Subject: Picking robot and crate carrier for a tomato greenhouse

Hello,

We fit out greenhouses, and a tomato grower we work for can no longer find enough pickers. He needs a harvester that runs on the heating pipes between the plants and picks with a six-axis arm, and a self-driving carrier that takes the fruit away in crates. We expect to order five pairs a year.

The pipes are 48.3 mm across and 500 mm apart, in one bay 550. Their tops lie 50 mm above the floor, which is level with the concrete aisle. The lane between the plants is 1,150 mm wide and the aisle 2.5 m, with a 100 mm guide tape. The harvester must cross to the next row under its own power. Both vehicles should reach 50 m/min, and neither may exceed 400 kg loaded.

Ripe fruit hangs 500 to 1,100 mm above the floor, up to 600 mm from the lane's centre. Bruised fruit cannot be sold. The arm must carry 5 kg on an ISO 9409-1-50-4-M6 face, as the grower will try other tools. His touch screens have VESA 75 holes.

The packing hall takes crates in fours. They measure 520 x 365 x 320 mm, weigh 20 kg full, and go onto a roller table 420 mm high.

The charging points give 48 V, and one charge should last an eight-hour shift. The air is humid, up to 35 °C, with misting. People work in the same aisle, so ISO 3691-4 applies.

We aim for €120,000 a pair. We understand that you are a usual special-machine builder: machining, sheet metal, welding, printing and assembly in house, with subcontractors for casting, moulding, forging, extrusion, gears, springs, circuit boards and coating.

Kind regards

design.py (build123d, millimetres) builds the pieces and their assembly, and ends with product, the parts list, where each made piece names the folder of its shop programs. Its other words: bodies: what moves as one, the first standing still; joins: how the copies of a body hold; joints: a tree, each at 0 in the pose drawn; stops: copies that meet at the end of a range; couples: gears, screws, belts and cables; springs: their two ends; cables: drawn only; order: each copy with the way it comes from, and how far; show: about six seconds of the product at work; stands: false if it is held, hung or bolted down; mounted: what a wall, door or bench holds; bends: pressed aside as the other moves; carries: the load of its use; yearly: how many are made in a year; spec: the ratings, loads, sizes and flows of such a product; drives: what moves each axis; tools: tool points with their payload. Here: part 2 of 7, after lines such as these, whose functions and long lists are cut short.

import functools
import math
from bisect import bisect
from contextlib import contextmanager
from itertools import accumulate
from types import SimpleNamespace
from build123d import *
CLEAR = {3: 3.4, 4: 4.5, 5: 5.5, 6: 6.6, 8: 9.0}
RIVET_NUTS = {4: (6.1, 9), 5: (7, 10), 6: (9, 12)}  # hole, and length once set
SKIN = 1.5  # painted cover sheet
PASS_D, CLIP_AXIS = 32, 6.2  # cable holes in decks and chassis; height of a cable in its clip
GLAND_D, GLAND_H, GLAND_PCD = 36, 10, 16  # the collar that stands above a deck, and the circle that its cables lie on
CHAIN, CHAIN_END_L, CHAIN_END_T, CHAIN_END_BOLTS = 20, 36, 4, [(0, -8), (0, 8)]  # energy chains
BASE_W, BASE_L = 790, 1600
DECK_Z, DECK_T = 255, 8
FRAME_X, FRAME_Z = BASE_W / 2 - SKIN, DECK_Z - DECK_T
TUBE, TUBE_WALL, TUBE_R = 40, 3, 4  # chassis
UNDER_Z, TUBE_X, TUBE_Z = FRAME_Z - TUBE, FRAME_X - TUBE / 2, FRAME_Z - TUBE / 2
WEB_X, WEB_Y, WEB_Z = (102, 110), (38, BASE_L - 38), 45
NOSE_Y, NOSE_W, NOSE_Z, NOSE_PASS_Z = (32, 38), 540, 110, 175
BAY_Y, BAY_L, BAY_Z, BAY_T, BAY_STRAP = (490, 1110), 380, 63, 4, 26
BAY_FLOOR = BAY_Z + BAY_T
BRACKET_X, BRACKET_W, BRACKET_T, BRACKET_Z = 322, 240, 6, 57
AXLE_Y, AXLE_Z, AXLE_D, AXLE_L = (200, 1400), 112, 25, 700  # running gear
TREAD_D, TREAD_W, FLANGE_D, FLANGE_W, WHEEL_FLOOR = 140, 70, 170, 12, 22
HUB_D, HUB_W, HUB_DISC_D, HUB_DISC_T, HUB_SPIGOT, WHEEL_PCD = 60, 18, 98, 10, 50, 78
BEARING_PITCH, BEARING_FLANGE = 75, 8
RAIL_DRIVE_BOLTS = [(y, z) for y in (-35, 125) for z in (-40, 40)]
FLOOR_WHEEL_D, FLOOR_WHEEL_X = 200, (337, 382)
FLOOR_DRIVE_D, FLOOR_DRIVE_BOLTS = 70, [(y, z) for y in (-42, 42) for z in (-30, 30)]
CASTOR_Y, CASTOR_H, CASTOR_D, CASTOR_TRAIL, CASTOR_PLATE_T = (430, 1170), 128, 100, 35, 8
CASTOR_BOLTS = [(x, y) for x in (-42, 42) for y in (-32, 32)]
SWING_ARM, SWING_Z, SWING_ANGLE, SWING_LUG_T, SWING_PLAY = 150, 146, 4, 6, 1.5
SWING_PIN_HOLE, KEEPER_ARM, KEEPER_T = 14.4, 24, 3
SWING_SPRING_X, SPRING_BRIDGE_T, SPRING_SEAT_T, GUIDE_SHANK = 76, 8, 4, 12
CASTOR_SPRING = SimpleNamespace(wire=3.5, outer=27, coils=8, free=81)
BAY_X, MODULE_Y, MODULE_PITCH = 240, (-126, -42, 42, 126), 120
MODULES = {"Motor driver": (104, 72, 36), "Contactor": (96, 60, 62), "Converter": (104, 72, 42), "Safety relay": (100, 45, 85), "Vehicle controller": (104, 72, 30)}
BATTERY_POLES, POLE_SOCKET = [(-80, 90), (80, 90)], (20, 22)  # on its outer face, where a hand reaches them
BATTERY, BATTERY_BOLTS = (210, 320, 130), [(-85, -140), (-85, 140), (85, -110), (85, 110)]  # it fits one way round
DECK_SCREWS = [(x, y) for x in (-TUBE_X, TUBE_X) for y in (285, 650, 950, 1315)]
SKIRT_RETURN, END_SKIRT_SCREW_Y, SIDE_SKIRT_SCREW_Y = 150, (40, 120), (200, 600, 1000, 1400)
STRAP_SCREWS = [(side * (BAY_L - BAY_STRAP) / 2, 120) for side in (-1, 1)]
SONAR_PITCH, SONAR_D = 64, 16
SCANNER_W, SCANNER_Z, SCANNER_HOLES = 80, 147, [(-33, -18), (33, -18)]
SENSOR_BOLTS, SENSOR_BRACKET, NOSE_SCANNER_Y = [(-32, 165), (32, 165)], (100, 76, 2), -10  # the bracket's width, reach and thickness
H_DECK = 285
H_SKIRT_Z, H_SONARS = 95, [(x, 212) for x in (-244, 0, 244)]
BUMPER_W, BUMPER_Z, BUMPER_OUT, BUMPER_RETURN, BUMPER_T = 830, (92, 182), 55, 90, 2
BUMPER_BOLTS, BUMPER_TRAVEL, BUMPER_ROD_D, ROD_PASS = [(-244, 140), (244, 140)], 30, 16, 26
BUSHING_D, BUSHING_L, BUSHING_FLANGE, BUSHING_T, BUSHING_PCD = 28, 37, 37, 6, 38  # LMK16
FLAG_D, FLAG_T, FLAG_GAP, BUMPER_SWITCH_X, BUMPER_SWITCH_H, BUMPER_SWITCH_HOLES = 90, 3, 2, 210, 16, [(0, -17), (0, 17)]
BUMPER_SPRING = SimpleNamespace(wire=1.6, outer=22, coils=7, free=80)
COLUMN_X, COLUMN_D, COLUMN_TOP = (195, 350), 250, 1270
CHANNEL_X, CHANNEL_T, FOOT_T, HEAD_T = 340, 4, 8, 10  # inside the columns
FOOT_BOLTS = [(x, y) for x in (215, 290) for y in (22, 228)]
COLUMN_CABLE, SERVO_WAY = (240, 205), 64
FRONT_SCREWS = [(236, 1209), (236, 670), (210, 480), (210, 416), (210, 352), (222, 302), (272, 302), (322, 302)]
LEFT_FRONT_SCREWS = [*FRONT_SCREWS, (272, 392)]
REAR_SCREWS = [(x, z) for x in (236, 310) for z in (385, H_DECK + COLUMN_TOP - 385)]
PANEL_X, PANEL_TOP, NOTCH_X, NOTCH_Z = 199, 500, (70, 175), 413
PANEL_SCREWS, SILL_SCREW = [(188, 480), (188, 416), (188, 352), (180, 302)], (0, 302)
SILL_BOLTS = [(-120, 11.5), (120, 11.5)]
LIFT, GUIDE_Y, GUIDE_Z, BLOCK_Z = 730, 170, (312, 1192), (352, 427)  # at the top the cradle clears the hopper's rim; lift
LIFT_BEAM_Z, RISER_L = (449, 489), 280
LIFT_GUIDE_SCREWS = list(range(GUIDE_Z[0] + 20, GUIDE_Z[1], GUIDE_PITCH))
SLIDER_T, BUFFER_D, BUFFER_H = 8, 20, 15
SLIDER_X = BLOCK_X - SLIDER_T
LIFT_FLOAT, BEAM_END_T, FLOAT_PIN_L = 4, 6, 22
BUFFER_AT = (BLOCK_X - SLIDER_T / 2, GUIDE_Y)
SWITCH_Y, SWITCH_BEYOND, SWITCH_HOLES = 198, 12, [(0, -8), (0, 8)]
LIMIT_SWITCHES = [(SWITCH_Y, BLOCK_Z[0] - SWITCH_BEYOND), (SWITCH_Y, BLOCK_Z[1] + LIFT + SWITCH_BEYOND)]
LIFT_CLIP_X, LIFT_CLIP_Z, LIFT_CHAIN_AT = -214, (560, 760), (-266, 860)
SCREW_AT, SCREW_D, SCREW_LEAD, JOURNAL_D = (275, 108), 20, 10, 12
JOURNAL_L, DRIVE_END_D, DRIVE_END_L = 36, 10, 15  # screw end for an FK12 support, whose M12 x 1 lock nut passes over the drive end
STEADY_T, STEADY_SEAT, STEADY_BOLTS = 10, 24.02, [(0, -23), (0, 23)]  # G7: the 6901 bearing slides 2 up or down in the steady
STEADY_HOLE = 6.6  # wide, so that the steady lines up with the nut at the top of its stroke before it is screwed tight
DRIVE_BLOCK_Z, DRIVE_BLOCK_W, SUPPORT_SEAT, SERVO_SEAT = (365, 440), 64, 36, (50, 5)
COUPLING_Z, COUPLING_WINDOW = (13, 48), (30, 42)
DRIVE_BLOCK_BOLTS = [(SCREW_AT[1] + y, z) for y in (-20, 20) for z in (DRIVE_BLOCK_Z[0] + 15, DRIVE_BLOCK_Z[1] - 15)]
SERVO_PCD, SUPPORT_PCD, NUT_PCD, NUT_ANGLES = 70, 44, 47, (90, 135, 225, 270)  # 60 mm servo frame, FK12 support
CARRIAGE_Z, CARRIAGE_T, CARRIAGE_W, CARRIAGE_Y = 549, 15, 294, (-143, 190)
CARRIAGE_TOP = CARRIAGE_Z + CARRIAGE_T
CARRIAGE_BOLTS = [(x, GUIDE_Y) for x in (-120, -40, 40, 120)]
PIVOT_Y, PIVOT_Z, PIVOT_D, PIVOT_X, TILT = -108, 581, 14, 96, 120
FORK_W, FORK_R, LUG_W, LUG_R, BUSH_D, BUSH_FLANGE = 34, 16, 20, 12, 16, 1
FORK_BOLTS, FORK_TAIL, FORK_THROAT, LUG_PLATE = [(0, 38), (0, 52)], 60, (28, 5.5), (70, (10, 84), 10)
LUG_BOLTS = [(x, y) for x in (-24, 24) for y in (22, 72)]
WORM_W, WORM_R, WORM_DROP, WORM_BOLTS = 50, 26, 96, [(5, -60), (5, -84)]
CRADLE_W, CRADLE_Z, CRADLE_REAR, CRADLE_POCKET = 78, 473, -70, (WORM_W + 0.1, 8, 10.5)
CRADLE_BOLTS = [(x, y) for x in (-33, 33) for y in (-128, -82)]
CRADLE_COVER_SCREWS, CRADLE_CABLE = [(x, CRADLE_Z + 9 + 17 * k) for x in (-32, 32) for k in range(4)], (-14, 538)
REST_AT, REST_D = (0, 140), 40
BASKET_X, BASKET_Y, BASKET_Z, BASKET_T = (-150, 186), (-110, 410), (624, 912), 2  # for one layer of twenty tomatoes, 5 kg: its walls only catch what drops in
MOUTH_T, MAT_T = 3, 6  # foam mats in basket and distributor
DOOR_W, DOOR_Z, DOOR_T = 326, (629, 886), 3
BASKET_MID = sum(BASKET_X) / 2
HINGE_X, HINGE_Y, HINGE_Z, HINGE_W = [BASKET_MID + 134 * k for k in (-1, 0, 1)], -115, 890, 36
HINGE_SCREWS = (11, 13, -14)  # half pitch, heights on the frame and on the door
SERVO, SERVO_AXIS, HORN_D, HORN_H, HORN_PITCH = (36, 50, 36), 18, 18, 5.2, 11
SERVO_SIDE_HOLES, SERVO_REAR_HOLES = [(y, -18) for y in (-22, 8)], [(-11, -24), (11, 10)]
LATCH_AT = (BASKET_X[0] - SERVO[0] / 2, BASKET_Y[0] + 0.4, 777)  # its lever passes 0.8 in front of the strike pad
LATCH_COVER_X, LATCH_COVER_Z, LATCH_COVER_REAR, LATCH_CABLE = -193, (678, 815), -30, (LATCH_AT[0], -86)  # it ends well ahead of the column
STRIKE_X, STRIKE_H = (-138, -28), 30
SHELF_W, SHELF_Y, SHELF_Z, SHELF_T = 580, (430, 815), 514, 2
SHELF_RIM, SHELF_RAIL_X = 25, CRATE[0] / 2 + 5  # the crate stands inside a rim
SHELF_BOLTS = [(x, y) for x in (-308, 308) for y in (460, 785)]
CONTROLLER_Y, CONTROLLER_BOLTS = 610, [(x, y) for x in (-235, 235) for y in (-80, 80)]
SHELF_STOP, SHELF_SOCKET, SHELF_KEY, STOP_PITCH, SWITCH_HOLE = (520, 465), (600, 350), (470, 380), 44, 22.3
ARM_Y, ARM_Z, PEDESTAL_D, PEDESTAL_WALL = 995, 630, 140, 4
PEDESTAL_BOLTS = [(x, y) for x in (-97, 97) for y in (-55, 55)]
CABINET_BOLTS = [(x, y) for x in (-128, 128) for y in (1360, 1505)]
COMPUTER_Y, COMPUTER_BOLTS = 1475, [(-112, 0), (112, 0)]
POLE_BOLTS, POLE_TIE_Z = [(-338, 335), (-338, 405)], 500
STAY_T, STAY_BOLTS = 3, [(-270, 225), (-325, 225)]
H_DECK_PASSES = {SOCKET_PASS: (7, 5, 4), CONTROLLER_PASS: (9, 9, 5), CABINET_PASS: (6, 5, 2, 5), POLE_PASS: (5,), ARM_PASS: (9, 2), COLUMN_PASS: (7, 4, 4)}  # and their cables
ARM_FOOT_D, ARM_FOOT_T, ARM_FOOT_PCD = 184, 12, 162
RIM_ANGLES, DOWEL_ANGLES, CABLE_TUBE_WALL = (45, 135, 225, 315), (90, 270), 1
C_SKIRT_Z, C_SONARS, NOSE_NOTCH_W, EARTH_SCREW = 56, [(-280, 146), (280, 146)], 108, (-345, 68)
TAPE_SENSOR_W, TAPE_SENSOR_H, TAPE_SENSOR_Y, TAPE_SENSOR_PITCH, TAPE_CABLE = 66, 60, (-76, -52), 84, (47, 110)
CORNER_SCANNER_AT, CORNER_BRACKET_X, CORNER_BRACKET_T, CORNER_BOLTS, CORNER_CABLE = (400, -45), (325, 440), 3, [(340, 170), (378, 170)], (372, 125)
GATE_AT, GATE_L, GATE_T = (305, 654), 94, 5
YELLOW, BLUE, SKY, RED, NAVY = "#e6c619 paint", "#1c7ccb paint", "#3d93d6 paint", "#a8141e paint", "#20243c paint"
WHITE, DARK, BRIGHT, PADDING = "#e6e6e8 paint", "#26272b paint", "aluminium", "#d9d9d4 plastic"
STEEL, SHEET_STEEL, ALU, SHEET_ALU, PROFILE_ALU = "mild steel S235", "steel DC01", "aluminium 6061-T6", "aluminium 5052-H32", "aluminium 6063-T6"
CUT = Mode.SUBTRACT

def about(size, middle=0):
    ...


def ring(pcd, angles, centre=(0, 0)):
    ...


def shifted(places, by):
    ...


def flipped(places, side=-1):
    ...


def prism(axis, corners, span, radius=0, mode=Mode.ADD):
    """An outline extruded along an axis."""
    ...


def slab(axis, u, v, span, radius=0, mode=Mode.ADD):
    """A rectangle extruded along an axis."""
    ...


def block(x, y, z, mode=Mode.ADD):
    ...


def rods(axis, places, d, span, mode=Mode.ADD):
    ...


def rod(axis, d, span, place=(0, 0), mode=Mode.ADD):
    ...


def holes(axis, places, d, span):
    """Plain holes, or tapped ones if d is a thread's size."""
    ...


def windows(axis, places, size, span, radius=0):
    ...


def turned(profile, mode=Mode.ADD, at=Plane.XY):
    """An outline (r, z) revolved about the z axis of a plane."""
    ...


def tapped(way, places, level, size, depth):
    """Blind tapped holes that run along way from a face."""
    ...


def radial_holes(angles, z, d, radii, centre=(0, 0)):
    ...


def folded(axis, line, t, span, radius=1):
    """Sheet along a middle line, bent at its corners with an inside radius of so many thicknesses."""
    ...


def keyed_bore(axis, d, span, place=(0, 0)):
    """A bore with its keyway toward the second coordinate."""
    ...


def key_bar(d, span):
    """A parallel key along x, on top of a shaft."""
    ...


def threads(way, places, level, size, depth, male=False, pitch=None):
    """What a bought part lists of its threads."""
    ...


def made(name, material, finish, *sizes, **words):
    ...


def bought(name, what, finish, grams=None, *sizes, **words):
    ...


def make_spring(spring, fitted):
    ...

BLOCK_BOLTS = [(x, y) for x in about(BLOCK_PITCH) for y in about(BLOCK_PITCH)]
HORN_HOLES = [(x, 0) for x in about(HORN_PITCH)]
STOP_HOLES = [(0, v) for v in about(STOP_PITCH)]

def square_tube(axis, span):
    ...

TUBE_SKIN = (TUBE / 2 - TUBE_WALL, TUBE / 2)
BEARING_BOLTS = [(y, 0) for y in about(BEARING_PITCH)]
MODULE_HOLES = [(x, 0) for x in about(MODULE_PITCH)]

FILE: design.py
@made("Bay", STEEL, DARK)
def make_bay():
    """Open between two straps, so that a battery or a module slides out once the side skirt is off."""
    x, z = FRAME_X - BAY_T / 2, BAY_Z + BAY_T / 2
    with BuildPart() as bay:
        folded("Y", [(WEB_X[1], z), (x, z), (x, UNDER_Z)], BAY_T, about(BAY_L))
        block((FRAME_X - 5 * BAY_T, FRAME_X), about(BAY_L - 2 * BAY_STRAP), (BAY_Z, UNDER_Z), CUT)
        holes("Z", shifted(BATTERY_BOLTS, (BAY_X, 0)), CLEAR[6], (BAY_Z, BAY_FLOOR))
        holes("Z", [p for y in MODULE_Y for p in shifted(MODULE_HOLES, (BAY_X, y))], 4, (BAY_Z, BAY_FLOOR))
        holes("X", STRAP_SCREWS, RIVET_NUTS[5][0], (FRAME_X - BAY_T, FRAME_X))
    return bay.part


@made("Castor plate", STEEL, DARK)
def make_castor_plate():
    with BuildPart() as plate:
        block(about(2 * WEB_X[0]), about(120), (0, CASTOR_PLATE_T))
        holes("Z", CASTOR_BOLTS, 8, (0, CASTOR_PLATE_T))
    return plate.part


SWING_X = WEB_X[0] - SWING_PLAY - BUSH_FLANGE - SWING_LUG_T
SWING_PLATE_Z, SPRING_BRIDGE_Z = (CASTOR_H, CASTOR_H + CASTOR_PLATE_T), (UNDER_Z - SPRING_BRIDGE_T, UNDER_Z)
SWING_SPRINGS = [(x, 0) for x in about(2 * SWING_SPRING_X)]
CASTOR_SPRING.fitted = SPRING_BRIDGE_Z[0] - SPRING_SEAT_T - SWING_PLATE_Z[1]


@made("Castor swing", STEEL, DARK)
def make_castor_swing():
    """y from the castor's axis."""
    with BuildPart() as plate:
        slab("Z", about(2 * SWING_X), (-50, SWING_ARM + 10), SWING_PLATE_Z, 3)
        holes("Z", CASTOR_BOLTS, 8, SWING_PLATE_Z)
        windows("Z", SWING_SPRINGS, (GUIDE_SHANK + 2 * SWING_PLAY, GUIDE_SHANK + 5), SWING_PLATE_Z, GUIDE_SHANK / 2)
        windows("Z", [(0, SWING_ARM - 55)], (130, 70), SWING_PLATE_Z, 15)
    return plate.part


@made("Swing lug", STEEL, DARK)
def make_swing_lug():
    low, top = CASTOR_H + 2, SWING_Z + 17
    with BuildPart() as lug:
        prism("X", [(25, low), (SWING_ARM + 17, low), (SWING_ARM + 17, top), (SWING_ARM - 25, top), (25, SWING_Z)], about(SWING_LUG_T), 4)
        holes("X", [(SWING_ARM, SWING_Z)], BUSH_D, about(SWING_LUG_T))
    return lug.part


@made("Swing pin", "stainless steel 304", "stainless steel")
def make_swing_pin():
    """It lies loose in both webs, and its keeper ties it to the right one."""
    with BuildPart() as pin:
        rod("X", PIVOT_D, (-WEB_X[1] - 3, WEB_X[1]))
        tapped("-X", [(0, 0)], WEB_X[1], 8, 16)
    return pin.part


@made("Pin keeper", STEEL, "zinc steel")
def make_pin_keeper():
    """About the swing's pin."""
    t = (0, KEEPER_T)
    with BuildPart() as keeper:
        slab("X", about(22), (-11, KEEPER_ARM + 11), t, 6)
        holes("X", [(0, 0)], CLEAR[8], t)
        holes("X", [(0, KEEPER_ARM)], CLEAR[6] + 1, t)
    return keeper.part


@made("Spring bridge", STEEL, DARK)
def make_spring_bridge():
    with BuildPart() as bridge:
        block(about(2 * WEB_X[0]), about(50), SPRING_BRIDGE_Z)
        holes("Z", SWING_SPRINGS, 8, SPRING_BRIDGE_Z)
    return bridge.part


def spring_guide_profile():
    """The swing hangs on the washer under its shank, and is stopped upward by its shoulder."""
    top, seat, body, bore = SPRING_BRIDGE_Z[0], CASTOR_SPRING.outer / 2 + 1, CASTOR_SPRING.outer / 2 - CASTOR_SPRING.wire - 0.5, 4.2
    shoulder = SWING_PLATE_Z[1] + round((SWING_ARM + 9) * math.tan(math.radians(SWING_ANGLE)), 1)
    return [(bore, CASTOR_H), (GUIDE_SHANK / 2 - 0.3, CASTOR_H), (GUIDE_SHANK / 2, CASTOR_H + 0.3), (GUIDE_SHANK / 2, shoulder), (body - 0.5, shoulder), (body, shoulder + 0.5),
            (body, top - SPRING_SEAT_T), (seat, top - SPRING_SEAT_T), (seat, top - 0.5), (seat - 0.5, top), (bore, top)]


@made("Spring guide", "steel C45", "zinc steel")
def make_spring_guide():
    with BuildPart() as guide:
        turned(spring_guide_profile())
    return guide.part


made("Castor spring", "spring steel", DARK, CASTOR_SPRING, CASTOR_SPRING.fitted)(make_spring)

WHEEL_BOLTS, HUB_BACK = ring(WHEEL_PCD, range(30, 360, 60)), -FLANGE_W - HUB_DISC_T - HUB_W
WHEEL_SET_Z = HUB_BACK + HUB_W / 2


def rail_wheel_profile():
    """z from the flange's face toward the end of the axle."""
    flange, tread, bore = FLANGE_D / 2, TREAD_D / 2, HUB_SPIGOT / 2 + 0.05
    return [(bore + 1, -FLANGE_W), (flange - 1, -FLANGE_W), (flange, 1 - FLANGE_W), (flange, -3), (flange - 3, 0), (tread, 0), (tread, TREAD_W - 2), (tread - 2, TREAD_W),
            (tread - 16, TREAD_W), (tread - 20, WHEEL_FLOOR), (bore + 1, WHEEL_FLOOR), (bore, WHEEL_FLOOR - 1), (bore, 1 - FLANGE_W)]


@made("Rail wheel", "PA6", "#e8e4d8 plastic")
def make_rail_wheel():
    """Nylon spreads its load on the round pipe, and spares the pipe's zinc."""
    with BuildPart() as wheel:
        turned(rail_wheel_profile())
        holes("Z", WHEEL_BOLTS, CLEAR[6], (-FLANGE_W, WHEEL_FLOOR))
    return wheel.part


def wheel_hub_profile():
    hub, disc, spigot, bore, back = HUB_D / 2, HUB_DISC_D / 2, HUB_SPIGOT / 2, AXLE_D / 2, HUB_BACK + HUB_W
    return [(bore + 1, HUB_BACK), (hub - 1, HUB_BACK), (hub, HUB_BACK + 1), (hub, back), (disc - 0.5, back), (disc, back + 0.5), (disc, -FLANGE_W - 0.5), (disc - 0.5, -FLANGE_W),
            (spigot, -FLANGE_W), (spigot, WHEEL_FLOOR - 1), (spigot - 1, WHEEL_FLOOR), (bore + 1, WHEEL_FLOOR), (bore, WHEEL_FLOOR - 1), (bore, HUB_BACK + 1)]


@made("Wheel hub", ALU, BRIGHT)
def make_wheel_hub():
    with BuildPart() as hub:
        turned(wheel_hub_profile())
        keyed_bore("Z", AXLE_D, (HUB_BACK, WHEEL_FLOOR))
        holes("Z", WHEEL_BOLTS, 6, (HUB_BACK + HUB_W, -FLANGE_W))
        radial_holes([0, 90], WHEEL_SET_Z, 8, (AXLE_D / 2 - 2, HUB_D / 2 + 1))
    return hub.part


FLANGE_BEARING = "flange bearing unit UFL005, sealed, 25 mm bore"


@bought("Axle bearing housing", FLANGE_BEARING, "cast iron", 230)
def make_axle_bearing_housing():
    with BuildPart() as housing:
        prism("X", [(0, -33), (66, 0), (0, 33), (-66, 0)], (0, BEARING_FLANGE), 10)
        rod("X", 56, (0, 16))
        holes("X", [(0, 0)], 36.1, (0, 16))
        holes("X", [(0, 0)], 42.2, about(6.2, 8))
        holes("X", BEARING_BOLTS, CLEAR[8], (0, BEARING_FLANGE))
    return housing.part


@bought("Axle bearing insert", FLANGE_BEARING, "steel", 110, threads=threads("-Y", [(20.5, 0)], 18, 5, 5.5))
def make_axle_bearing_insert():
    with BuildPart() as insert:
        rod("X", 36, (1, 25))
        rod("X", 42, about(6, 8))
        holes("X", [(0, 0)], AXLE_D, (0, 25))
        holes("Y", [(20.5, 0)], 5, (0, 19))
    return insert.part


RAIL_DRIVE = "hollow-shaft flat geared motor 48 V 400 W brushless, 20:1, with power-off brake and encoder"


@bought("Rail gearmotor", RAIL_DRIVE, "#8a8d92 paint", 6500, threads=threads("-X", RAIL_DRIVE_BOLTS, 0, 8, 14))
def make_rail_gearmotor():
    with BuildPart() as case:
        slab("X", (-48, 138), about(104), (-60, -2), 8)
        rods("X", RAIL_DRIVE_BOLTS, 20, (-2, 0))
        rod("X", 85, (-190, -60), (90, 0))
        holes("X", [(0, 0)], 40.1, (-60, 0))
        holes("X", [(0, 0)], 60.2, about(14.2, -30))
        holes("X", RAIL_DRIVE_BOLTS, 8, (-14, 0))
    return case.part


@bought("Rail gearmotor output", RAIL_DRIVE, "steel", 520)
def make_rail_gearmotor_output():
    with BuildPart() as output:
        rod("X", 40, (-59, -1))
        rod("X", 60, about(14, -30))
        holes("X", [(0, 0)], AXLE_D, (-60, 0))
        key_bar(AXLE_D, about(50, -30))
    return output.part


FLOOR_DRIVE = "planetary geared motor 48 V 400 W brushless, 30:1, with power-off brake and encoder"
FLOOR_SHAFT_END = FLOOR_WHEEL_X[1] - BRACKET_X


@bought("Floor gearmotor", FLOOR_DRIVE, "#8a8d92 paint", 3600)
def make_floor_gearmotor():
    with BuildPart() as case:
        slab("X", about(104), about(80), (0, 10), 8)
        rod("X", FLOOR_DRIVE_D, (-80, 0))
        slab("X", about(52), about(52), (-200, -80), 10)
        holes("X", [(0, 0)], 32.1, (-20, 10))
        holes("X", [(0, 0)], 44.2, about(8.2, -10))
        holes("X", FLOOR_DRIVE_BOLTS, CLEAR[6], (0, 10))
    return case.part


@bought("Floor gearmotor shaft", FLOOR_DRIVE, "steel", 420, threads=threads("-X", [(0, 0)], FLOOR_SHAFT_END, 8, 18))
def make_floor_gearmotor_shaft():
    shoulder = FLOOR_WHEEL_X[0] - BRACKET_X
    with BuildPart() as shaft:
        rod("X", 32, (-19.9, shoulder))
        rod("X", 44, about(8, -10))
        rod("X", AXLE_D - 0.02, (shoulder, FLOOR_SHAFT_END))
        key_bar(AXLE_D, (shoulder + 3, FLOOR_SHAFT_END - 3))
        holes("X", [(0, 0)], 8, (FLOOR_SHAFT_END - 18, FLOOR_SHAFT_END))
    return shaft.part


@bought("Floor wheel", "polyurethane drive wheel 200 x 45, keyed 25 mm bore", "#3b3b3d plastic", 3000)
def make_floor_wheel():
    w, r = FLOOR_WHEEL_X[1] - FLOOR_WHEEL_X[0], FLOOR_WHEEL_D / 2
    with BuildPart() as wheel:
        turned([(0, 0), (26, 0), (28, 15), (76, 15), (78, 0), (r - 3, 0), (r, 3), (r, w - 3), (r - 3, w), (78, w), (76, w - 15), (28, w - 15), (26, w), (0, w)], at=Plane.YZ)
        keyed_bore("X", AXLE_D, (0, w))
    return wheel.part


@bought("Wheel washer", "shaft end washer 9 x 36 x 3, steel", "zinc steel", 22)
def make_wheel_washer():
    with BuildPart() as washer:
        rod("X", 36, (0, 3))
        holes("X", [(0, 0)], CLEAR[8], (0, 3))
    return washer.part


CASTOR = "swivel castor 100 mm, polyurethane wheel, 200 kg"


@bought("Castor top", CASTOR, "zinc steel", 330)
def make_castor_top():
    with BuildPart() as top:
        slab("Z", about(106), about(86), (CASTOR_H - 4, CASTOR_H), 8)
        rod("Z", 30, (CASTOR_H - 12, CASTOR_H))
        rod("Z", 44, (CASTOR_H - 16, CASTOR_H - 12))
        holes("Z", CASTOR_BOLTS, CLEAR[8], (CASTOR_H - 4, CASTOR_H))
    return top.part


@bought("Castor fork", CASTOR, "zinc steel", 520)
def make_castor_fork():
    axle = (CASTOR_TRAIL, CASTOR_D / 2)
    with BuildPart() as fork:
        rod("Z", 64, (CASTOR_H - 22, CASTOR_H - 4.1))
        for x in (-19, 19):
            prism("X", [(-24, CASTOR_H - 20), (axle[0] - 10, axle[1] - 12), (axle[0] + 14, axle[1] - 12), (24, CASTOR_H - 20)], about(4, x))
        rod("X", 12, about(42), axle)
        holes("Z", [(0, 0)], 30.1, (CASTOR_H - 12, CASTOR_H))
        holes("Z", [(0, 0)], 44.2, (CASTOR_H - 16.1, CASTOR_H - 11.9))
    return fork.part


@bought("Castor wheel", CASTOR, "#3b3b3d plastic", 380)
def make_castor_wheel():
    with BuildPart() as wheel:
        rod("X", CASTOR_D, about(33.6), (CASTOR_TRAIL, CASTOR_D / 2))
        chamfer(wheel.edges().filter_by(GeomType.CIRCLE), 3)
        holes("X", [(CASTOR_TRAIL, CASTOR_D / 2)], 12.1, about(34))
    return wheel.part


@bought("Battery", "LiFePO4 battery 24 V 60 Ah, 100 A, with protection board, thermistor and two keyed touch-proof sockets", "#2a4f9a plastic", 13500, threads=threads("+Z", BATTERY_BOLTS, 0, 6, 10))
def make_battery():
    w, d, h = BATTERY
    with BuildPart() as battery:
        slab("Z", about(w), about(d), (0, h), 8)
        rods("X", BATTERY_POLES, POLE_SOCKET[0], (w / 2, w / 2 + POLE_SOCKET[1]))
        holes("Z", BATTERY_BOLTS, 6, (0, 10))
    return battery.part


@bought("Motor driver", "servo driver 48 V 30 A with brake output, safe torque off and CAN", "#2c2d31 paint", 380, MODULES["Motor driver"])
@bought("Converter", "DC converter 48 V to 24 V 20 A", BRIGHT, 520, MODULES["Converter"])
@bought("Vehicle controller", "vehicle controller 24 V with CAN, sensor inputs and tilt sensor", "#3d4048 plastic", 260, MODULES["Vehicle controller"])
@bought("Safety relay", "two-channel safety relay 24 V", "#e0b010 plastic", 280, MODULES["Safety relay"])
@bought("Contactor", "main contactor 48 V 100 A with 80 A fuse, key switch input and fused auxiliary outlets", "black plastic", 560, MODULES["Contactor"])
def make_module(size):
    w, d, h = size
    with BuildPart() as module:
        slab("Z", about(MODULE_PITCH + 14), about(d), (0, 4), 3)
        slab("Z", about(w), about(d), (4, h), 2)
        block((-w / 2 + 4, -w / 2 + 18), about(d - 12), (h, h + 10))
        holes("Z", MODULE_HOLES, CLEAR[4], (0, 4))
    return module.part


def deck_plate(passes):
    z = (FRAME_Z, DECK_Z)
    slab("Z", about(BASE_W - 4), (2, BASE_L - 2), z, 3)
    holes("Z", DECK_SCREWS, CLEAR[6], z)
    holes("Z", list(passes), PASS_D, z)


def sonar_screws(sonars):
    return [(x + dx, z) for x, z in sonars for dx in about(SONAR_PITCH)]


def end_skirt(bottom, sonars):
    x, y = (BASE_W - SKIN) / 2, SKIN / 2
    folded("Z", [(-x, SKIRT_RETURN), (-x, y), (x, y), (x, SKIRT_RETURN)], SKIN, (bottom, DECK_Z))
    holes("Y", sonars, SONAR_D + 1, (0, SKIN))
    holes("Y", sonar_screws(sonars), CLEAR[4], (0, SKIN))
    holes("X", [(y, TUBE_Z) for y in END_SKIRT_SCREW_Y], CLEAR[5], about(BASE_W))


@made("Harvester end skirt", SHEET_STEEL, BLUE)
def make_harvester_end_skirt():
    with BuildPart() as skirt:
        end_skirt(H_SKIRT_Z, H_SONARS)
        holes("Y", BUMPER_BOLTS, ROD_PASS, (0, SKIN))
    return skirt.part


@made("Carrier nose skirt", SHEET_STEEL, BLUE)
def make_carrier_nose_skirt():
    """Notched for the scanner."""
    with BuildPart() as skirt:
        end_skirt(C_SKIRT_Z, C_SONARS)
        slab("Y", about(NOSE_NOTCH_W), (0, SCANNER_Z + 1), (0, SKIN), 3, CUT)
        holes("Y", [*SENSOR_BOLTS, EARTH_SCREW], CLEAR[6], (0, SKIN))
    return skirt.part


@made("Carrier end skirt", SHEET_STEEL, BLUE)
def make_carrier_end_skirt():
    with BuildPart() as skirt:
        end_skirt(C_SKIRT_Z, C_SONARS)
        holes("Y", SENSOR_BOLTS + CORNER_BOLTS + flipped(CORNER_BOLTS), CLEAR[6], (0, SKIN))
        holes("Y", [TAPE_CABLE, CORNER_CABLE, *flipped([CORNER_CABLE])], 12, (0, SKIN))
    return skirt.part


SIDE_SKIRT_SCREWS = [(y, TUBE_Z) for y in SIDE_SKIRT_SCREW_Y] + [p for y in BAY_Y for p in shifted(STRAP_SCREWS, (y, 0))]


@made("Harvester side skirt", SHEET_STEEL, BLUE, H_SKIRT_Z)
@made("Carrier side skirt", SHEET_STEEL, BLUE, C_SKIRT_Z)
def make_side_skirt(bottom):
    t = (FRAME_X, BASE_W / 2)
    with BuildPart() as skirt:
        slab("X", (SKIRT_RETURN + 1, BASE_L - SKIRT_RETURN - 1), (bottom, DECK_Z), t, 1.5)
        holes("X", SIDE_SKIRT_SCREWS, CLEAR[5], t)
    return skirt.part


@bought("Sonar", "ultrasonic distance sensor 24 V", "black plastic", 40, threads=threads("+Y", sonar_screws([(0, 0)]), 0, 4, 9))
def make_sonar():
    with BuildPart() as sonar:
        slab("Y", about(SONAR_PITCH + 14), about(24), (0, 18), 4)
        rod("Y", SONAR_D, (-SKIN, 0))
        holes("Y", sonar_screws([(0, 0)]), 4, (0, 9))
    return sonar.part


@made("Bumper", SHEET_STEEL, RED)
def make_bumper():
    t, x, y = BUMPER_T, (BUMPER_W - BUMPER_T) / 2, BUMPER_T / 2 - BUMPER_OUT
    low, high = BUMPER_Z[0] + t / 2, BUMPER_Z[1] - t / 2
    with BuildPart() as bumper:
        folded("X", [(-BUMPER_TRAVEL, low), (y, low), (y, high), (-BUMPER_TRAVEL, high)], t, about(BUMPER_W - 6 * t))
        folded("Z", [(-x, BUMPER_RETURN), (-x, y), (x, y), (x, BUMPER_RETURN)], t, (low + 2.5 * t, high - 2.5 * t))
        holes("Y", BUMPER_BOLTS, CLEAR[6], (-BUMPER_OUT, t - BUMPER_OUT))
    return bumper.part


ROD_Y = (BUMPER_T - BUMPER_OUT, NOSE_Y[1] + BUSHING_T)
BUMPER_SPRING.fitted = ROD_Y[1] - BUSHING_L - ROD_Y[0]
made("Bumper spring", "stainless steel 304", "stainless steel", BUMPER_SPRING, BUMPER_SPRING.fitted)(make_spring)


@made("Bumper spacer", "hardened shaft steel", "steel")
def make_bumper_spacer():
    """The rod that carries the bumper and slides in the nose plate's bushing."""
    with BuildPart() as spacer:
        rod("Y", BUMPER_ROD_D, ROD_Y)
        tapped("+Y", [(0, 0)], ROD_Y[0], 6, 14)
        tapped("-Y", [(0, 0)], ROD_Y[1], 8, 18)
    return spacer.part


@bought("Bumper bushing", "flanged linear ball bushing LMK16UU, sealed", "steel", 104)
def make_bumper_bushing():
    bolts, flange = ring(BUSHING_PCD, RIM_ANGLES), (NOSE_Y[1], ROD_Y[1])
    with BuildPart() as bushing:
        rod("Y", 48, flange)
        slab("Y", about(BUSHING_FLANGE), about(BUSHING_FLANGE), flange, mode=Mode.INTERSECT)
        rod("Y", BUSHING_D, (ROD_Y[1] - BUSHING_L, NOSE_Y[1]))
        holes("Y", [(0, 0)], BUMPER_ROD_D + 0.06, ROD_Y)
        holes("Y", bolts, CLEAR[4], flange)
        holes("Y", bolts, 7.5, (ROD_Y[1] - 4.1, ROD_Y[1]))
    return bushing.part


FLAG_Y = NOSE_Y[1] + BUMPER_SWITCH_H + FLAG_GAP


@made("Bumper flag", STEEL, "zinc steel")
def make_bumper_flag():
    """Round, so that it covers its switch however it is turned."""
    with BuildPart() as flag:
        rod("Y", FLAG_D, (FLAG_Y, FLAG_Y + FLAG_T))
        holes("Y", [(0, 0)], CLEAR[8], (FLAG_Y, FLAG_Y + FLAG_T))
    return flag.part


@bought("Bumper switch", "inductive safety switch 24 V, two channels, shielded, senses 4 mm above its top face only", "#e0b010 plastic", 22)
def make_bumper_switch():
    """It looks away from the nose plate, so that the flag is the only steel before it."""
    with BuildPart() as switch:
        slab("Z", about(18), about(46), (0, 6), 2)
        slab("Z", about(18), about(18), (6, BUMPER_SWITCH_H), 2)
        holes("Z", BUMPER_SWITCH_HOLES, CLEAR[4], (0, 6))
    return switch.part


@bought("Safety scanner", "safety laser scanner 24 V, 270 degrees, 3 m protective field, switched field sets, two outputs", "black plastic", 800,
        threads=threads("-Z", SCANNER_HOLES, SCANNER_Z, 5, 10))
def make_safety_scanner():
    """Head down; it looks toward -y."""
    neck = SCANNER_Z - 60
    with BuildPart() as scanner:
        slab("Z", about(SCANNER_W), about(SCANNER_W), (neck, SCANNER_Z), 8)
        turned([(0, neck), (24, neck), (30, neck - 28), (32, neck - 28), (32, neck - 35), (0, neck - 35)])
        holes("Z", SCANNER_HOLES, 5, (SCANNER_Z - 10, SCANNER_Z))
    return scanner.part


TAPE_SENSOR_HOLES = [(x, sum(TAPE_SENSOR_Y) / 2) for x in about(TAPE_SENSOR_PITCH)]


@made("Sensor bracket", SHEET_STEEL, "#1c3a8a paint")
def make_sensor_bracket():
    """Takes a scanner, a tape sensor, or both. Its notch clears the nose plate's grommet."""
    width, reach, t = SENSOR_BRACKET
    shelf, top = SCANNER_Z + t / 2, SENSOR_BOLTS[0][1] + 9
    with BuildPart() as bracket:
        folded("X", [(-t / 2, top), (-t / 2, shelf), (-reach, shelf)], t, about(width))
        slab("Y", about(PASS_D + 6), (NOSE_PASS_Z - PASS_D / 2 - 1, top + 10), (-t, 0), 3, CUT)
        holes("Y", SENSOR_BOLTS, CLEAR[6], (-t, 0))
        holes("Z", TAPE_SENSOR_HOLES, CLEAR[4], about(t, shelf))
        holes("Z", shifted(SCANNER_HOLES, (0, NOSE_SCANNER_Y)), CLEAR[5], about(t, shelf))
    return bracket.part


# ---------------------------------------------------------------- harvester: columns and lift
@made("Harvester deck", ALU, BLUE)
def make_harvester_deck():
    bolts = (FOOT_BOLTS + flipped(FOOT_BOLTS) + SILL_BOLTS + SHELF_BOLTS + CABINET_BOLTS + POLE_BOLTS + shifted(CONTROLLER_BOLTS, (0, CONTROLLER_Y)))
    with BuildPart() as deck:
        deck_plate(H_DECK_PASSES)
        holes("Z", bolts, 6, (FRAME_Z, DECK_Z))
        windows("Z", [SCREW_AT], (SERVO_WAY, SERVO_WAY), (FRAME_Z, DECK_Z), 6)
        holes("Z", shifted(COMPUTER_BOLTS, (0, COMPUTER_Y)), 4, (FRAME_Z, DECK_Z))
        holes("Z", shifted(PEDESTAL_BOLTS, (0, ARM_Y)), 8, (FRAME_Z, DECK_Z))
    return deck.part


CHANNEL_Z = (H_DECK + FOOT_T, COLUMN_TOP - HEAD_T)
SWITCH_SCREWS = [p for switch in LIMIT_SWITCHES for p in shifted(SWITCH_HOLES, switch)]


def front_screws(side):
    return FRONT_SCREWS if side > 0 else LEFT_FRONT_SCREWS


@made("Right column channel", STEEL, DARK, 1)
@made("Left column channel", STEEL, DARK, -1)
def make_column_channel(side):
    t, lip = CHANNEL_T, COLUMN_X[0] + 5
    x, front, rear = CHANNEL_X + t / 2, SKIN + t / 2, COLUMN_D - SKIN - t / 2
    web = (CHANNEL_X, CHANNEL_X + t)
    with BuildPart() as channel:
        folded("Z", [(lip, front), (x, front), (x, rear), (lip, rear)], t, CHANNEL_Z)
        block((172, lip), about(t, front), (CHANNEL_Z[0], PANEL_TOP - 8))
        holes("Y", front_screws(side) + PANEL_SCREWS, 4, about(t, front))
        holes("Y", REAR_SCREWS, 4, about(t, rear))
        holes("X", [(GUIDE_Y, z) for z in LIFT_GUIDE_SCREWS], 4, web)
        if side > 0:
            holes("X", DRIVE_BLOCK_BOLTS, CLEAR[6], web)
        else:
            holes("X", SWITCH_SCREWS, 4, web)
            holes("Y", flipped(shifted(CHAIN_END_BOLTS, LIFT_CHAIN_AT)), 4, about(t, front))
            mirror(about=Plane.YZ, mode=Mode.REPLACE)
    return channel.part


def column_end(t):
    slab("Z", (COLUMN_X[0] + 2, COLUMN_X[1] - 2), (2, COLUMN_D - 2), about(t), 3)
    holes("Z", [BUFFER_AT], 6, about(t))


@made("Column foot", STEEL, DARK)
def make_column_foot():
    with BuildPart() as foot:
        column_end(FOOT_T)
        holes("Z", FOOT_BOLTS, CLEAR[6], about(FOOT_T))
        holes("Z", [COLUMN_CABLE], GLAND_D + 2, about(FOOT_T))
        slab("Z", (0, SCREW_AT[0] + SERVO_WAY / 2), about(SERVO_WAY, SCREW_AT[1]), about(FOOT_T), 6, CUT)
    return foot.part


@made("Right column head", STEEL, YELLOW, True)
@made("Left column head", STEEL, YELLOW, False)
def make_column_head(bearing):
    with BuildPart() as head:
        column_end(HEAD_T)
        if bearing:
            holes("Z", shifted(STEADY_BOLTS, SCREW_AT), STEADY_HOLE, about(HEAD_T))
        else:
            holes("Z", flipped(STAY_BOLTS), 6, about(HEAD_T))
    return head.part


@made("Screw steady", ALU, BRIGHT)
def make_screw_steady():
    """Holds the ball screw's floating upper bearing under the column's head."""
    with BuildPart() as steady:
        slab("Z", about(36), about(66), (-STEADY_T, 0), 6)
        holes("Z", [(0, 0)], STEADY_SEAT, (-STEADY_T, 0))
        holes("Z", STEADY_BOLTS, 5, (-STEADY_T, 0))
    return steady.part

COVER_X, COVER_SEAM, COVER_SLOT = (COLUMN_X[0] + SKIN / 2, COLUMN_X[1] - SKIN / 2), about(1, COLUMN_D / 2), about(TUBE + 8, GUIDE_Y)


@made("Right column cover", SHEET_STEEL, YELLOW, 1)
@made("Left column cover", SHEET_STEEL, YELLOW, -1)
def make_column_cover(side):
    (inner, outer), y = COVER_X, SKIN / 2
    with BuildPart() as cover:
        folded("Z", [(inner, COVER_SLOT[0]), (inner, y), (outer, y), (outer, COVER_SEAM[0])], SKIN, (H_DECK, COLUMN_TOP))
        block((0, PANEL_X + 0.5), (0, COLUMN_D), (H_DECK, PANEL_TOP + 1), CUT)
        holes("Y", front_screws(side), CLEAR[4], (0, SKIN))
        if side < 0:
            mirror(about=Plane.YZ, mode=Mode.REPLACE)
    return cover.part


@made("Column rear cover", SHEET_STEEL, YELLOW)
def make_column_rear_cover():
    (inner, outer), y = COVER_X, COLUMN_D - SKIN / 2
    with BuildPart() as cover:
        folded("Z", [(inner, COVER_SLOT[1]), (inner, y), (outer, y), (outer, COVER_SEAM[1])], SKIN, (H_DECK, COLUMN_TOP))
        holes("Y", REAR_SCREWS, CLEAR[4], about(SKIN, y))
    return cover.part


ALL_PANEL_SCREWS = PANEL_SCREWS + flipped(PANEL_SCREWS) + [SILL_SCREW]


@made("Centre panel", SHEET_STEEL, YELLOW)
def make_centre_panel():
    half = [(PANEL_X, H_DECK), (PANEL_X, PANEL_TOP), (NOTCH_X[1], PANEL_TOP), (NOTCH_X[0], NOTCH_Z)]
    with BuildPart() as panel:
        prism("Y", half + flipped(half[::-1]), (0, SKIN), 1.5)
        holes("Y", ALL_PANEL_SCREWS, CLEAR[4], (0, SKIN))
    return panel.part


SILL = (330, 20, 25)


@made("Sill", ALU, BRIGHT)
def make_sill():
    with BuildPart() as sill:
        block(about(SILL[0]), (SKIN, SKIN + SILL[1]), (H_DECK, H_DECK + SILL[2]))
        holes("Z", SILL_BOLTS, CLEAR[6], (H_DECK, H_DECK + SILL[2]))
        tapped("+Y", [SILL_SCREW], SKIN, 4, 9)
    return sill.part


SERVO_BOLTS, SUPPORT_BOLTS, NUT_BOLTS = ring(SERVO_PCD, RIM_ANGLES), ring(SUPPORT_PCD, RIM_ANGLES), ring(NUT_PCD, NUT_ANGLES)
DRIVE_BLOCK_H = DRIVE_BLOCK_Z[1] - DRIVE_BLOCK_Z[0]


@made("Drive block", ALU, BRIGHT)
def make_drive_block():
    """Carries the ball screw's fixed bearing above and the servo below; z from the servo's flange."""
    face, h = CHANNEL_X - SCREW_AT[0], DRIVE_BLOCK_H
    with BuildPart() as housing:
        block((-DRIVE_BLOCK_W / 2, face), about(DRIVE_BLOCK_W), (0, h))
        holes("Z", [(0, 0)], SUPPORT_SEAT, (0, h))
        holes("Z", [(0, 0)], SERVO_SEAT[0], (0, SERVO_SEAT[1]))
        windows("X", [(0, sum(COUPLING_Z) / 2)], COUPLING_WINDOW, (-DRIVE_BLOCK_W / 2, -5), 5.5)  # reaches both of the coupling's clamp screws
        tapped("+Z", SERVO_BOLTS, 0, 5, 12)
        tapped("-Z", SUPPORT_BOLTS, h, 4, 10)
        tapped("-X", shifted(DRIVE_BLOCK_BOLTS, (-SCREW_AT[1], -DRIVE_BLOCK_Z[0])), face, 6, 14)
    return housing.part


LIFT_SERVO = "servo motor 48 V 400 W, 60 mm frame, with power-off brake and absolute encoder"


@bought("Lift servo", LIFT_SERVO, "#1c1c1e paint", 1750)
def make_lift_servo():
    with BuildPart() as case:
        slab("Z", about(60), about(60), (-8, 0), 4)
        prism("Z", ring(62, [a + d for a in range(0, 360, 90) for d in (-18, 18)]), (-128, -8))
        rod("Z", 49.96, (0, 3))
        holes("Z", [(0, 0)], 14.1, (-20, 3))
        holes("Z", [(0, 0)], 24.2, about(6.2, -12))
        holes("Z", SERVO_BOLTS, CLEAR[5], (-8, 0))
    return case.part


@bought("Lift servo shaft", LIFT_SERVO, "steel", 75)
def make_lift_servo_shaft():
    with BuildPart() as shaft:
        rod("Z", 14, (-19.9, 29))
        rod("Z", 24, about(6, -12))
    return shaft.part


@bought("Coupling", f"clamp-hub jaw coupling 30 x 35, bores 14 and {DRIVE_END_D}", BRIGHT, 55)
def make_coupling():
    low, high = COUPLING_Z
    clamp_screws = [(10.5, low + 5), (10.5, high - 5)]
    with BuildPart() as coupling:
        turned([(7, low), (15, low), (15, high), (DRIVE_END_D / 2, high), (DRIVE_END_D / 2, low + 17), (7, low + 17)])
        holes("X", clamp_screws, 6, (-15, -7))
        for place in clamp_screws:
            prism("X", ring(2.9, range(0, 360, 60), place), (-7, -5), mode=CUT)
    return coupling.part


SCREW_SUPPORT = "ball screw fixed support FK12, paired angular bearings and lock nut"


@bought("Screw support", SCREW_SUPPORT, "blackened steel", 210)
def make_screw_support():
    with BuildPart() as support:
        slab("Z", about(44), about(44), (0, 10), 4)
        rod("Z", 35.96, (-17, 0))
        holes("Z", [(0, 0)], 18.1, (-17, 10))
        holes("Z", [(0, 0)], 24.2, about(8.2, -4))
        holes("Z", SUPPORT_BOLTS, CLEAR[4], (0, 10))
    return support.part


@bought("Screw support sleeve", SCREW_SUPPORT, "steel", 48)
def make_screw_support_sleeve():
    with BuildPart() as sleeve:
        rod("Z", 18, (-22, 11))
        rod("Z", 24, about(8, -4))
        holes("Z", [(0, 0)], JOURNAL_D, (-22, 11))
    return sleeve.part


BALL_SCREW = "ball screw 20 x 10, 860 long, machined ends, with flanged nut"
NUT_PLATE_T = 10
NUT_Z = LIFT_BEAM_Z[1] + NUT_PLATE_T


@bought("Ball screw", BALL_SCREW, "steel", 1990)
def make_ball_screw():
    shoulder = DRIVE_BLOCK_Z[1] + 11
    step = shoulder - JOURNAL_L
    with BuildPart() as screw:
        rod("Z", DRIVE_END_D, (step - DRIVE_END_L, step))
        rod("Z", JOURNAL_D, (step, CHANNEL_Z[1] - 2))
        rod("Z", SCREW_D, (shoulder, CHANNEL_Z[1] - 16))
        rod("Z", 15, (CHANNEL_Z[1] - 16, CHANNEL_Z[1] - 8))
    return screw.part


@bought("Ball nut", BALL_SCREW, "steel", 350)
def make_ball_nut():
    with BuildPart() as nut:
        rod("Z", 58, (NUT_Z, NUT_Z + 10))
        block(about(44), about(60), (NUT_Z, NUT_Z + 10), Mode.INTERSECT)
        rod("Z", 36, (NUT_Z - 40, NUT_Z))
        holes("Z", [(0, 0)], SCREW_D + 0.1, (NUT_Z - 40, NUT_Z + 10))
        holes("Z", NUT_BOLTS, CLEAR[5], (NUT_Z, NUT_Z + 10))
    return nut.part


@bought("Limit switch", "inductive proximity switch 24 V, flat, senses 4 mm at its side", "#e08a14 plastic", 12)
def make_limit_switch():
    with BuildPart() as switch:
        slab("Z", about(18), about(32), (0, 10), 2)
        holes("Z", SWITCH_HOLES, CLEAR[4], (0, 10))
    return switch.part


BEAM_END_X, FLOAT_PIN_AT = LIFT_FLOAT + BUSH_FLANGE - SLIDER_X, (GUIDE_Y, sum(LIFT_BEAM_Z) / 2)


@made("Lift beam", STEEL, DARK)
def make_lift_beam():
    with BuildPart() as beam:
        square_tube("X", (BEAM_END_X + BEAM_END_T, SLIDER_X))
        holes("Y", shifted(CHAIN_END_BOLTS, (LIFT_CHAIN_AT[0], 0)), 4, (-TUBE_SKIN[1], -TUBE_SKIN[0]))
    return beam.part


@made("Beam end", STEEL, DARK)
def make_beam_end():
    """Closes the lift beam on the left, and holds the bush that floats on the pin."""
    with BuildPart() as end:
        slab("X", about(TUBE + 8), about(TUBE + 8), (0, BEAM_END_T), 4)
        holes("X", [(0, 0)], BUSH_D, (0, BEAM_END_T))
    return end.part


@made("Float pin", "stainless steel 304", "stainless steel")
def make_float_pin():
    with BuildPart() as pin:
        rod("X", PIVOT_D, (0, FLOAT_PIN_L))
        tapped("+X", [(0, 0)], 0, 8, 14)
    return pin.part


RISER_H = CARRIAGE_Z - LIFT_BEAM_Z[1]


@made("Lift riser", STEEL, DARK)
def make_lift_riser():
    """Holds the carriage above the beam, so that it rises past the columns' heads."""
    with BuildPart() as riser:
        slab("X", about(TUBE), about(RISER_H), about(RISER_L), TUBE_R)
        slab("X", about(TUBE - 2 * TUBE_WALL), about(RISER_H - 2 * TUBE_WALL), about(RISER_L), TUBE_R - TUBE_WALL, CUT)
        holes("Z", [(x, 0) for x, _ in CARRIAGE_BOLTS], RIVET_NUTS[6][0], (RISER_H / 2 - TUBE_WALL, RISER_H / 2))
    return riser.part


SLIDER_BOLTS = [p for z in BLOCK_Z for p in shifted(BLOCK_BOLTS, (GUIDE_Y, z))]


@made("Slider plate", STEEL, DARK)
def make_slider_plate():
    with BuildPart() as plate:
        slab("X", about(52, GUIDE_Y), (CHANNEL_Z[0] + BUFFER_H, CHANNEL_Z[1] - BUFFER_H - LIFT), about(SLIDER_T), 3)
        holes("X", SLIDER_BOLTS, CLEAR[4], about(SLIDER_T))
        holes("X", [FLOAT_PIN_AT], CLEAR[8], about(SLIDER_T))
    return plate.part


@made("Nut plate", STEEL, DARK)
def make_nut_plate():
    (x, y), z = SCREW_AT, (LIFT_BEAM_Z[1], NUT_Z)
    with BuildPart() as plate:
        slab("Z", (x - 38, SLIDER_X), (y - 34, GUIDE_Y + 10), z, 3)
        holes("Z", [SCREW_AT], 37, z)
        block((x, SLIDER_X), about(37, y), z, CUT)
        holes("Z", shifted(NUT_BOLTS, SCREW_AT), 5, z)
    return plate.part


# ---------------------------------------------------------------- harvester: basket
ALL_FORK_BOLTS = [p for x in (-PIVOT_X, PIVOT_X) for p in shifted(FORK_BOLTS, (x, PIVOT_Y))]
ALL_LUG_BOLTS = [p for x in (-PIVOT_X, PIVOT_X) for p in shifted(LUG_BOLTS, (x, PIVOT_Y))]


@made("Carriage plate", ALU, WHITE)
def make_carriage_plate():
    z = (CARRIAGE_Z, CARRIAGE_TOP)
    with BuildPart() as plate:
        slab("Z", about(CARRIAGE_W), CARRIAGE_Y, z, 3)
        slab("Z", about(WORM_W + 2), (PIVOT_Y - WORM_R, PIVOT_Y + 175), z, 1, CUT)
        windows("Z", [(x, 50) for x in about(180)], (66, 150), z, 15)
        holes("Z", CARRIAGE_BOLTS, CLEAR[6], z)
        holes("Z", CRADLE_BOLTS, CLEAR[5], z)
        holes("Z", ALL_FORK_BOLTS, 6, z)
        holes("Z", [REST_AT], 8, z)
    return plate.part


FORK_SLOT = LUG_W + 2 * BUSH_FLANGE + 0.4


@made("Pivot fork", ALU, BRIGHT)
def make_pivot_fork():
    """About the tilt axis."""
    foot = CARRIAGE_TOP - PIVOT_Z
    with BuildPart() as fork:
        block(about(FORK_W), (-FORK_R, FORK_TAIL), (foot, 0))
        block(about(FORK_W), about(2 * FORK_R), (0, FORK_R))
        slab("Z", about(FORK_SLOT), (-FORK_R - 10, FORK_THROAT[0]), (-LUG_R - 1, FORK_R), FORK_THROAT[1], CUT)
        holes("X", [(0, 0)], BUSH_D, about(FORK_W))
        holes("Z", FORK_BOLTS, CLEAR[6], (foot, 0))
    return fork.part


@made("Basket lug", ALU, BRIGHT)
def make_basket_lug():
    """About the tilt axis; it leans back so that the basket can tip past the carriage's edge."""
    (w, y, t), top = LUG_PLATE, BASKET_Z[0] - PIVOT_Z
    with BuildPart() as lug:
        rod("X", 2 * LUG_R, about(LUG_W))
        prism("X", [ring(2 * LUG_R, [145])[0], ring(2 * LUG_R, [-35])[0], (39, top - t), (y[0], top - t), (y[0], top - t - 3)], about(LUG_W))
        block(about(w), y, (top - t, top))
        for corner in ((0, 39, top - t), (0, y[0], top - t - 3)):
            fillet(lug.edges().filter_by(Axis.X).sort_by_distance(corner)[0], 6)
        keyed_bore("X", PIVOT_D, about(LUG_W))
        holes("Y", [(0, 0)], 6, (-LUG_R, 0))
        holes("Z", LUG_BOLTS, 5, (top - t, top))
    return lug.part


CRADLE_SIDE_BOLTS = shifted(WORM_BOLTS, (PIVOT_Y, PIVOT_Z))


@made("Cradle", ALU, BRIGHT)
def make_cradle():
    width, wall, radius = CRADLE_POCKET
    with BuildPart() as cradle:
        block(about(CRADLE_W), (CARRIAGE_Y[0], CRADLE_REAR), (CRADLE_Z, CARRIAGE_Z))
        slab("Z", about(width), (CARRIAGE_Y[0] + wall, 0), (PIVOT_Z - WORM_DROP - 1, CARRIAGE_Z), radius, CUT)
        tapped("-Z", CRADLE_BOLTS, CARRIAGE_Z, 5, 12)
        holes("X", CRADLE_SIDE_BOLTS, CLEAR[5], about(CRADLE_W))
        tapped("+Y", CRADLE_COVER_SCREWS, CARRIAGE_Y[0], 3, 6)
        holes("Y", [CRADLE_CABLE], 10.5, (CARRIAGE_Y[0], CARRIAGE_Y[0] + wall + 4))
    return cradle.part


CRADLE_COVER_Y = (CARRIAGE_Y[0] - SKIN, CARRIAGE_Y[0])


@made("Cradle cover", SHEET_ALU, BRIGHT)
def make_cradle_cover():
    with BuildPart() as cover:
        slab("Y", about(CRADLE_W), (CRADLE_Z, CARRIAGE_Z - 1), CRADLE_COVER_Y, 2)
        holes("Y", CRADLE_COVER_SCREWS, CLEAR[3], CRADLE_COVER_Y)
        holes("Y", [CRADLE_CABLE], 10, CRADLE_COVER_Y)
    return cover.part


TUB_Y = (BASKET_Y[0] + MOUTH_T, BASKET_Y[1] - BASKET_T)
LATCH_SERVO_SCREWS = [(LATCH_AT[1] - z, LATCH_AT[2] + y) for y, z in SERVO_SIDE_HOLES]


@made("Basket tub", SHEET_ALU, SKY)
def make_basket_tub():
    t = BASKET_T
    left, right, floor = BASKET_X[0] + t / 2, BASKET_X[1] - t / 2, BASKET_Z[0] + t / 2
    with BuildPart() as tub:
        folded("Y", [(left, BASKET_Z[1]), (left, floor), (right, floor), (right, BASKET_Z[1])], t, TUB_Y)
        holes("Z", ALL_LUG_BOLTS, CLEAR[5], about(t, floor))
        holes("X", LATCH_SERVO_SCREWS, CLEAR[3], about(t, left))
    return tub.part


@made("Basket back", SHEET_ALU, SKY)
def make_basket_back():
    with BuildPart() as back:
        slab("Y", BASKET_X, BASKET_Z, (TUB_Y[1], BASKET_Y[1]), 4)
    return back.part


@made("Basket mat", "foam", PADDING)
def make_basket_mat():
    """Saves the fruit from bruises, and brings the floor level with the mouth."""
    z = (BASKET_Z[0] + BASKET_T, BASKET_Z[0] + BASKET_T + MAT_T)
    with BuildPart() as mat:
        slab("Z", (BASKET_X[0] + 5, BASKET_X[1] - 5), (TUB_Y[0] + 1, TUB_Y[1] - 1), z, 5)
        holes("Z", ALL_LUG_BOLTS, 12, z)
    return mat.part


def hinge_screws(height):
    return [(x + dx, HINGE_Z + height) for x in HINGE_X for dx in about(2 * HINGE_SCREWS[0])]


@made("Basket mouth", SHEET_ALU, SKY)
def make_basket_mouth():
    t = (BASKET_Y[0], TUB_Y[0])
    with BuildPart() as mouth:
        slab("Y", BASKET_X, BASKET_Z, t, 4)
        slab("Y", about(DOOR_W - 14, BASKET_MID), (BASKET_Z[0] + 8, DOOR_Z[1] - 18), t, 6, CUT)
        holes("Y", hinge_screws(HINGE_SCREWS[1]), 3, t)
        holes("Y", hinge_screws(HINGE_SCREWS[2]), 4.5, t)  # room for the tips of the door's screws
    return mouth.part


DOOR_Y = (BASKET_Y[0] - DOOR_T, BASKET_Y[0])


@made("Basket door", SHEET_ALU, WHITE)
def make_basket_door():
    with BuildPart() as door:
        slab("Y", about(DOOR_W, BASKET_MID), DOOR_Z, DOOR_Y, 2)
        holes("Y", hinge_screws(HINGE_SCREWS[2]), 3, DOOR_Y)
    return door.part


@made("Strike pad", "stainless steel 304", "#cfcfd4 paint")
def make_strike_pad():
    with BuildPart() as pad:
        slab("Y", STRIKE_X, about(STRIKE_H, LATCH_AT[2] - 3), (DOOR_Y[0] - 1, DOOR_Y[0]), 2)
    return pad.part


DOOR_HINGE = "stainless spring hinge 36 mm, self-closing, 0.03 N m"  # they draw the door shut before the latch turns


@bought("Hinge frame leaf", DOOR_HINGE, "stainless steel", 12)
def make_hinge_frame_leaf():
    seat = BASKET_Y[0] - HINGE_Y
    with BuildPart() as leaf:
        slab("Y", about(HINGE_W), (3.4, 19), (seat - 1.5, seat), 1)
        for x in (-13.5, 13.5):
            rod("X", 6, about(9, x))
            prism("X", [(0, 0), (seat, 3.5), (seat, 6), (0, 2.5)], about(9, x))
        rod("X", 3, about(HINGE_W))
        holes("Y", [(x, HINGE_SCREWS[1]) for x in about(2 * HINGE_SCREWS[0])], CLEAR[3], (0, seat))
    return leaf.part


@bought("Hinge door leaf", DOOR_HINGE, "stainless steel", 10)
def make_hinge_door_leaf():
    seat = DOOR_Y[0] - HINGE_Y
    with BuildPart() as leaf:
        slab("Y", about(HINGE_W), (-21, -4), (seat - 1.5, seat), 1)
        rod("X", 6, about(17.8))
        block(about(17.8), (seat - 1.5, seat), (-5, 0))
        holes("X", [(0, 0)], 3.1, about(HINGE_W))
        holes("Y", [(x, HINGE_SCREWS[2]) for x in about(2 * HINGE_SCREWS[0])], CLEAR[3], (0, seat))
    return leaf.part


@made("Latch cover", SHEET_ALU, SKY)
def make_latch_cover():
    t = BASKET_T
    x, low, high, front = LATCH_COVER_X + t / 2, LATCH_COVER_Z[0] + t / 2, LATCH_COVER_Z[1] - t / 2, BASKET_Y[0] + t / 2
    with BuildPart() as cover:
        folded("Y", [(BASKET_X[0], low), (x, low), (x, high), (BASKET_X[0], high)], t, (TUB_Y[0] + 3, LATCH_COVER_REAR))
        folded("Z", [(BASKET_X[0], front), (x, front), (x, LATCH_COVER_REAR)], t, (low + 2.5 * t, LATCH_AT[2] + SERVO_AXIS - SERVO[1] - 2))
        holes("Z", [LATCH_CABLE], 12, about(t, low))
    return cover.part


LATCH_LEVER, GATE_FINGER = ((0, 46), about(9), 4), (about(19), (0, GATE_L), 6)


@made("Latch lever", ALU, WHITE, *LATCH_LEVER)
@made("Gate finger", ALU, WHITE, *GATE_FINGER)
def make_lever(x, y, t):
    """On a servo's horn."""
    with BuildPart() as lever:
        slab("Z", x, y, (0, t), 2)
        rod("Z", 22, (0, t))
        holes("Z", HORN_HOLES, CLEAR[3], (0, t))
    return lever.part


# ---------------------------------------------------------------- harvester: shelf, pedestal, cabinet, pole
SOCKET_HOLES = [(u, 0) for u in about(40)]


@made("Shelf", SHEET_STEEL, DARK)
def make_shelf():
    t = SHELF_T
    x, foot, top = (SHELF_W - t) / 2, H_DECK + t / 2, SHELF_Z - t / 2
    half = [(x + 32, foot), (x, foot), (x, top)]
    with BuildPart() as shelf:
        folded("Y", half + flipped(half[::-1]), t, SHELF_Y)
        holes("Z", SHELF_BOLTS, CLEAR[6], about(t, foot))
        holes("X", shifted(STOP_HOLES, SHELF_STOP), CLEAR[5], about(t, x))
        holes("X", shifted(SOCKET_HOLES, SHELF_SOCKET), CLEAR[4], about(t, x))
        holes("X", [SHELF_STOP, SHELF_SOCKET], 16, about(t, x))
        holes("X", [SHELF_KEY], SWITCH_HOLE, about(t, x))
        windows("X", [(y, 400) for y in range(660, 780, 16)], (6, 110), about(SHELF_W), 2.9)
    return shelf.part


@made("Shelf end", SHEET_STEEL, DARK)
def make_shelf_end():
    with BuildPart() as end:
        slab("Y", about(SHELF_W), (H_DECK + 4, SHELF_Z + SHELF_RIM), about(SHELF_T), 4)
    return end.part


@made("Shelf rail", SHEET_STEEL, DARK)
def make_shelf_rail():
    with BuildPart() as rail:
        block(about(SHELF_T), SHELF_Y, (SHELF_Z, SHELF_Z + SHELF_RIM))
    return rail.part


@bought("Arm controller", "arm controller, 48 V DC, 20 A and 30 A peak, with safety inputs and fan", "#55585e paint", 11000)
def make_arm_controller():
    with BuildPart() as controller:
        slab("Z", about(440), about(220), (0, 190), 5)
        slab("Z", about(490), about(200), (0, 4), 5)
        holes("Z", CONTROLLER_BOLTS, CLEAR[6], (0, 4))
    return controller.part


@bought("Charge socket", "charging socket 48 V 20 A, flange mount, sealed, keyed", "black plastic", 45, threads=threads("+Z", SOCKET_HOLES, 0, 4, 8))
def make_charge_socket():
    with BuildPart() as socket:
        slab("Z", about(52), about(36), (0, 10), 5)
        rod("Z", 30, (10, 34))
        holes("Z", SOCKET_HOLES, 4, (0, 8))
    return socket.part


PEDESTAL_FOOT_T, PEDESTAL_TOP_T = 10, 12
PEDESTAL_Z = (H_DECK + PEDESTAL_FOOT_T, ARM_Z - PEDESTAL_TOP_T)
ARM_FOOT_BOLTS = ring(ARM_FOOT_PCD, RIM_ANGLES)


@made("Pedestal foot", STEEL, DARK)
def make_pedestal_foot():
    z = (H_DECK, PEDESTAL_Z[0])
    with BuildPart() as foot:
        slab("Z", about(230), about(170), z, 10)
        holes("Z", PEDESTAL_BOLTS, CLEAR[8], z)
        holes("Z", [(0, 0)], 60, z)
    return foot.part


@made("Pedestal tube", STEEL, DARK)
def make_pedestal_tube():
    with BuildPart() as tube:
        rod("Z", PEDESTAL_D, PEDESTAL_Z)
        holes("Z", [(0, 0)], PEDESTAL_D - 2 * PEDESTAL_WALL, PEDESTAL_Z)
    return tube.part
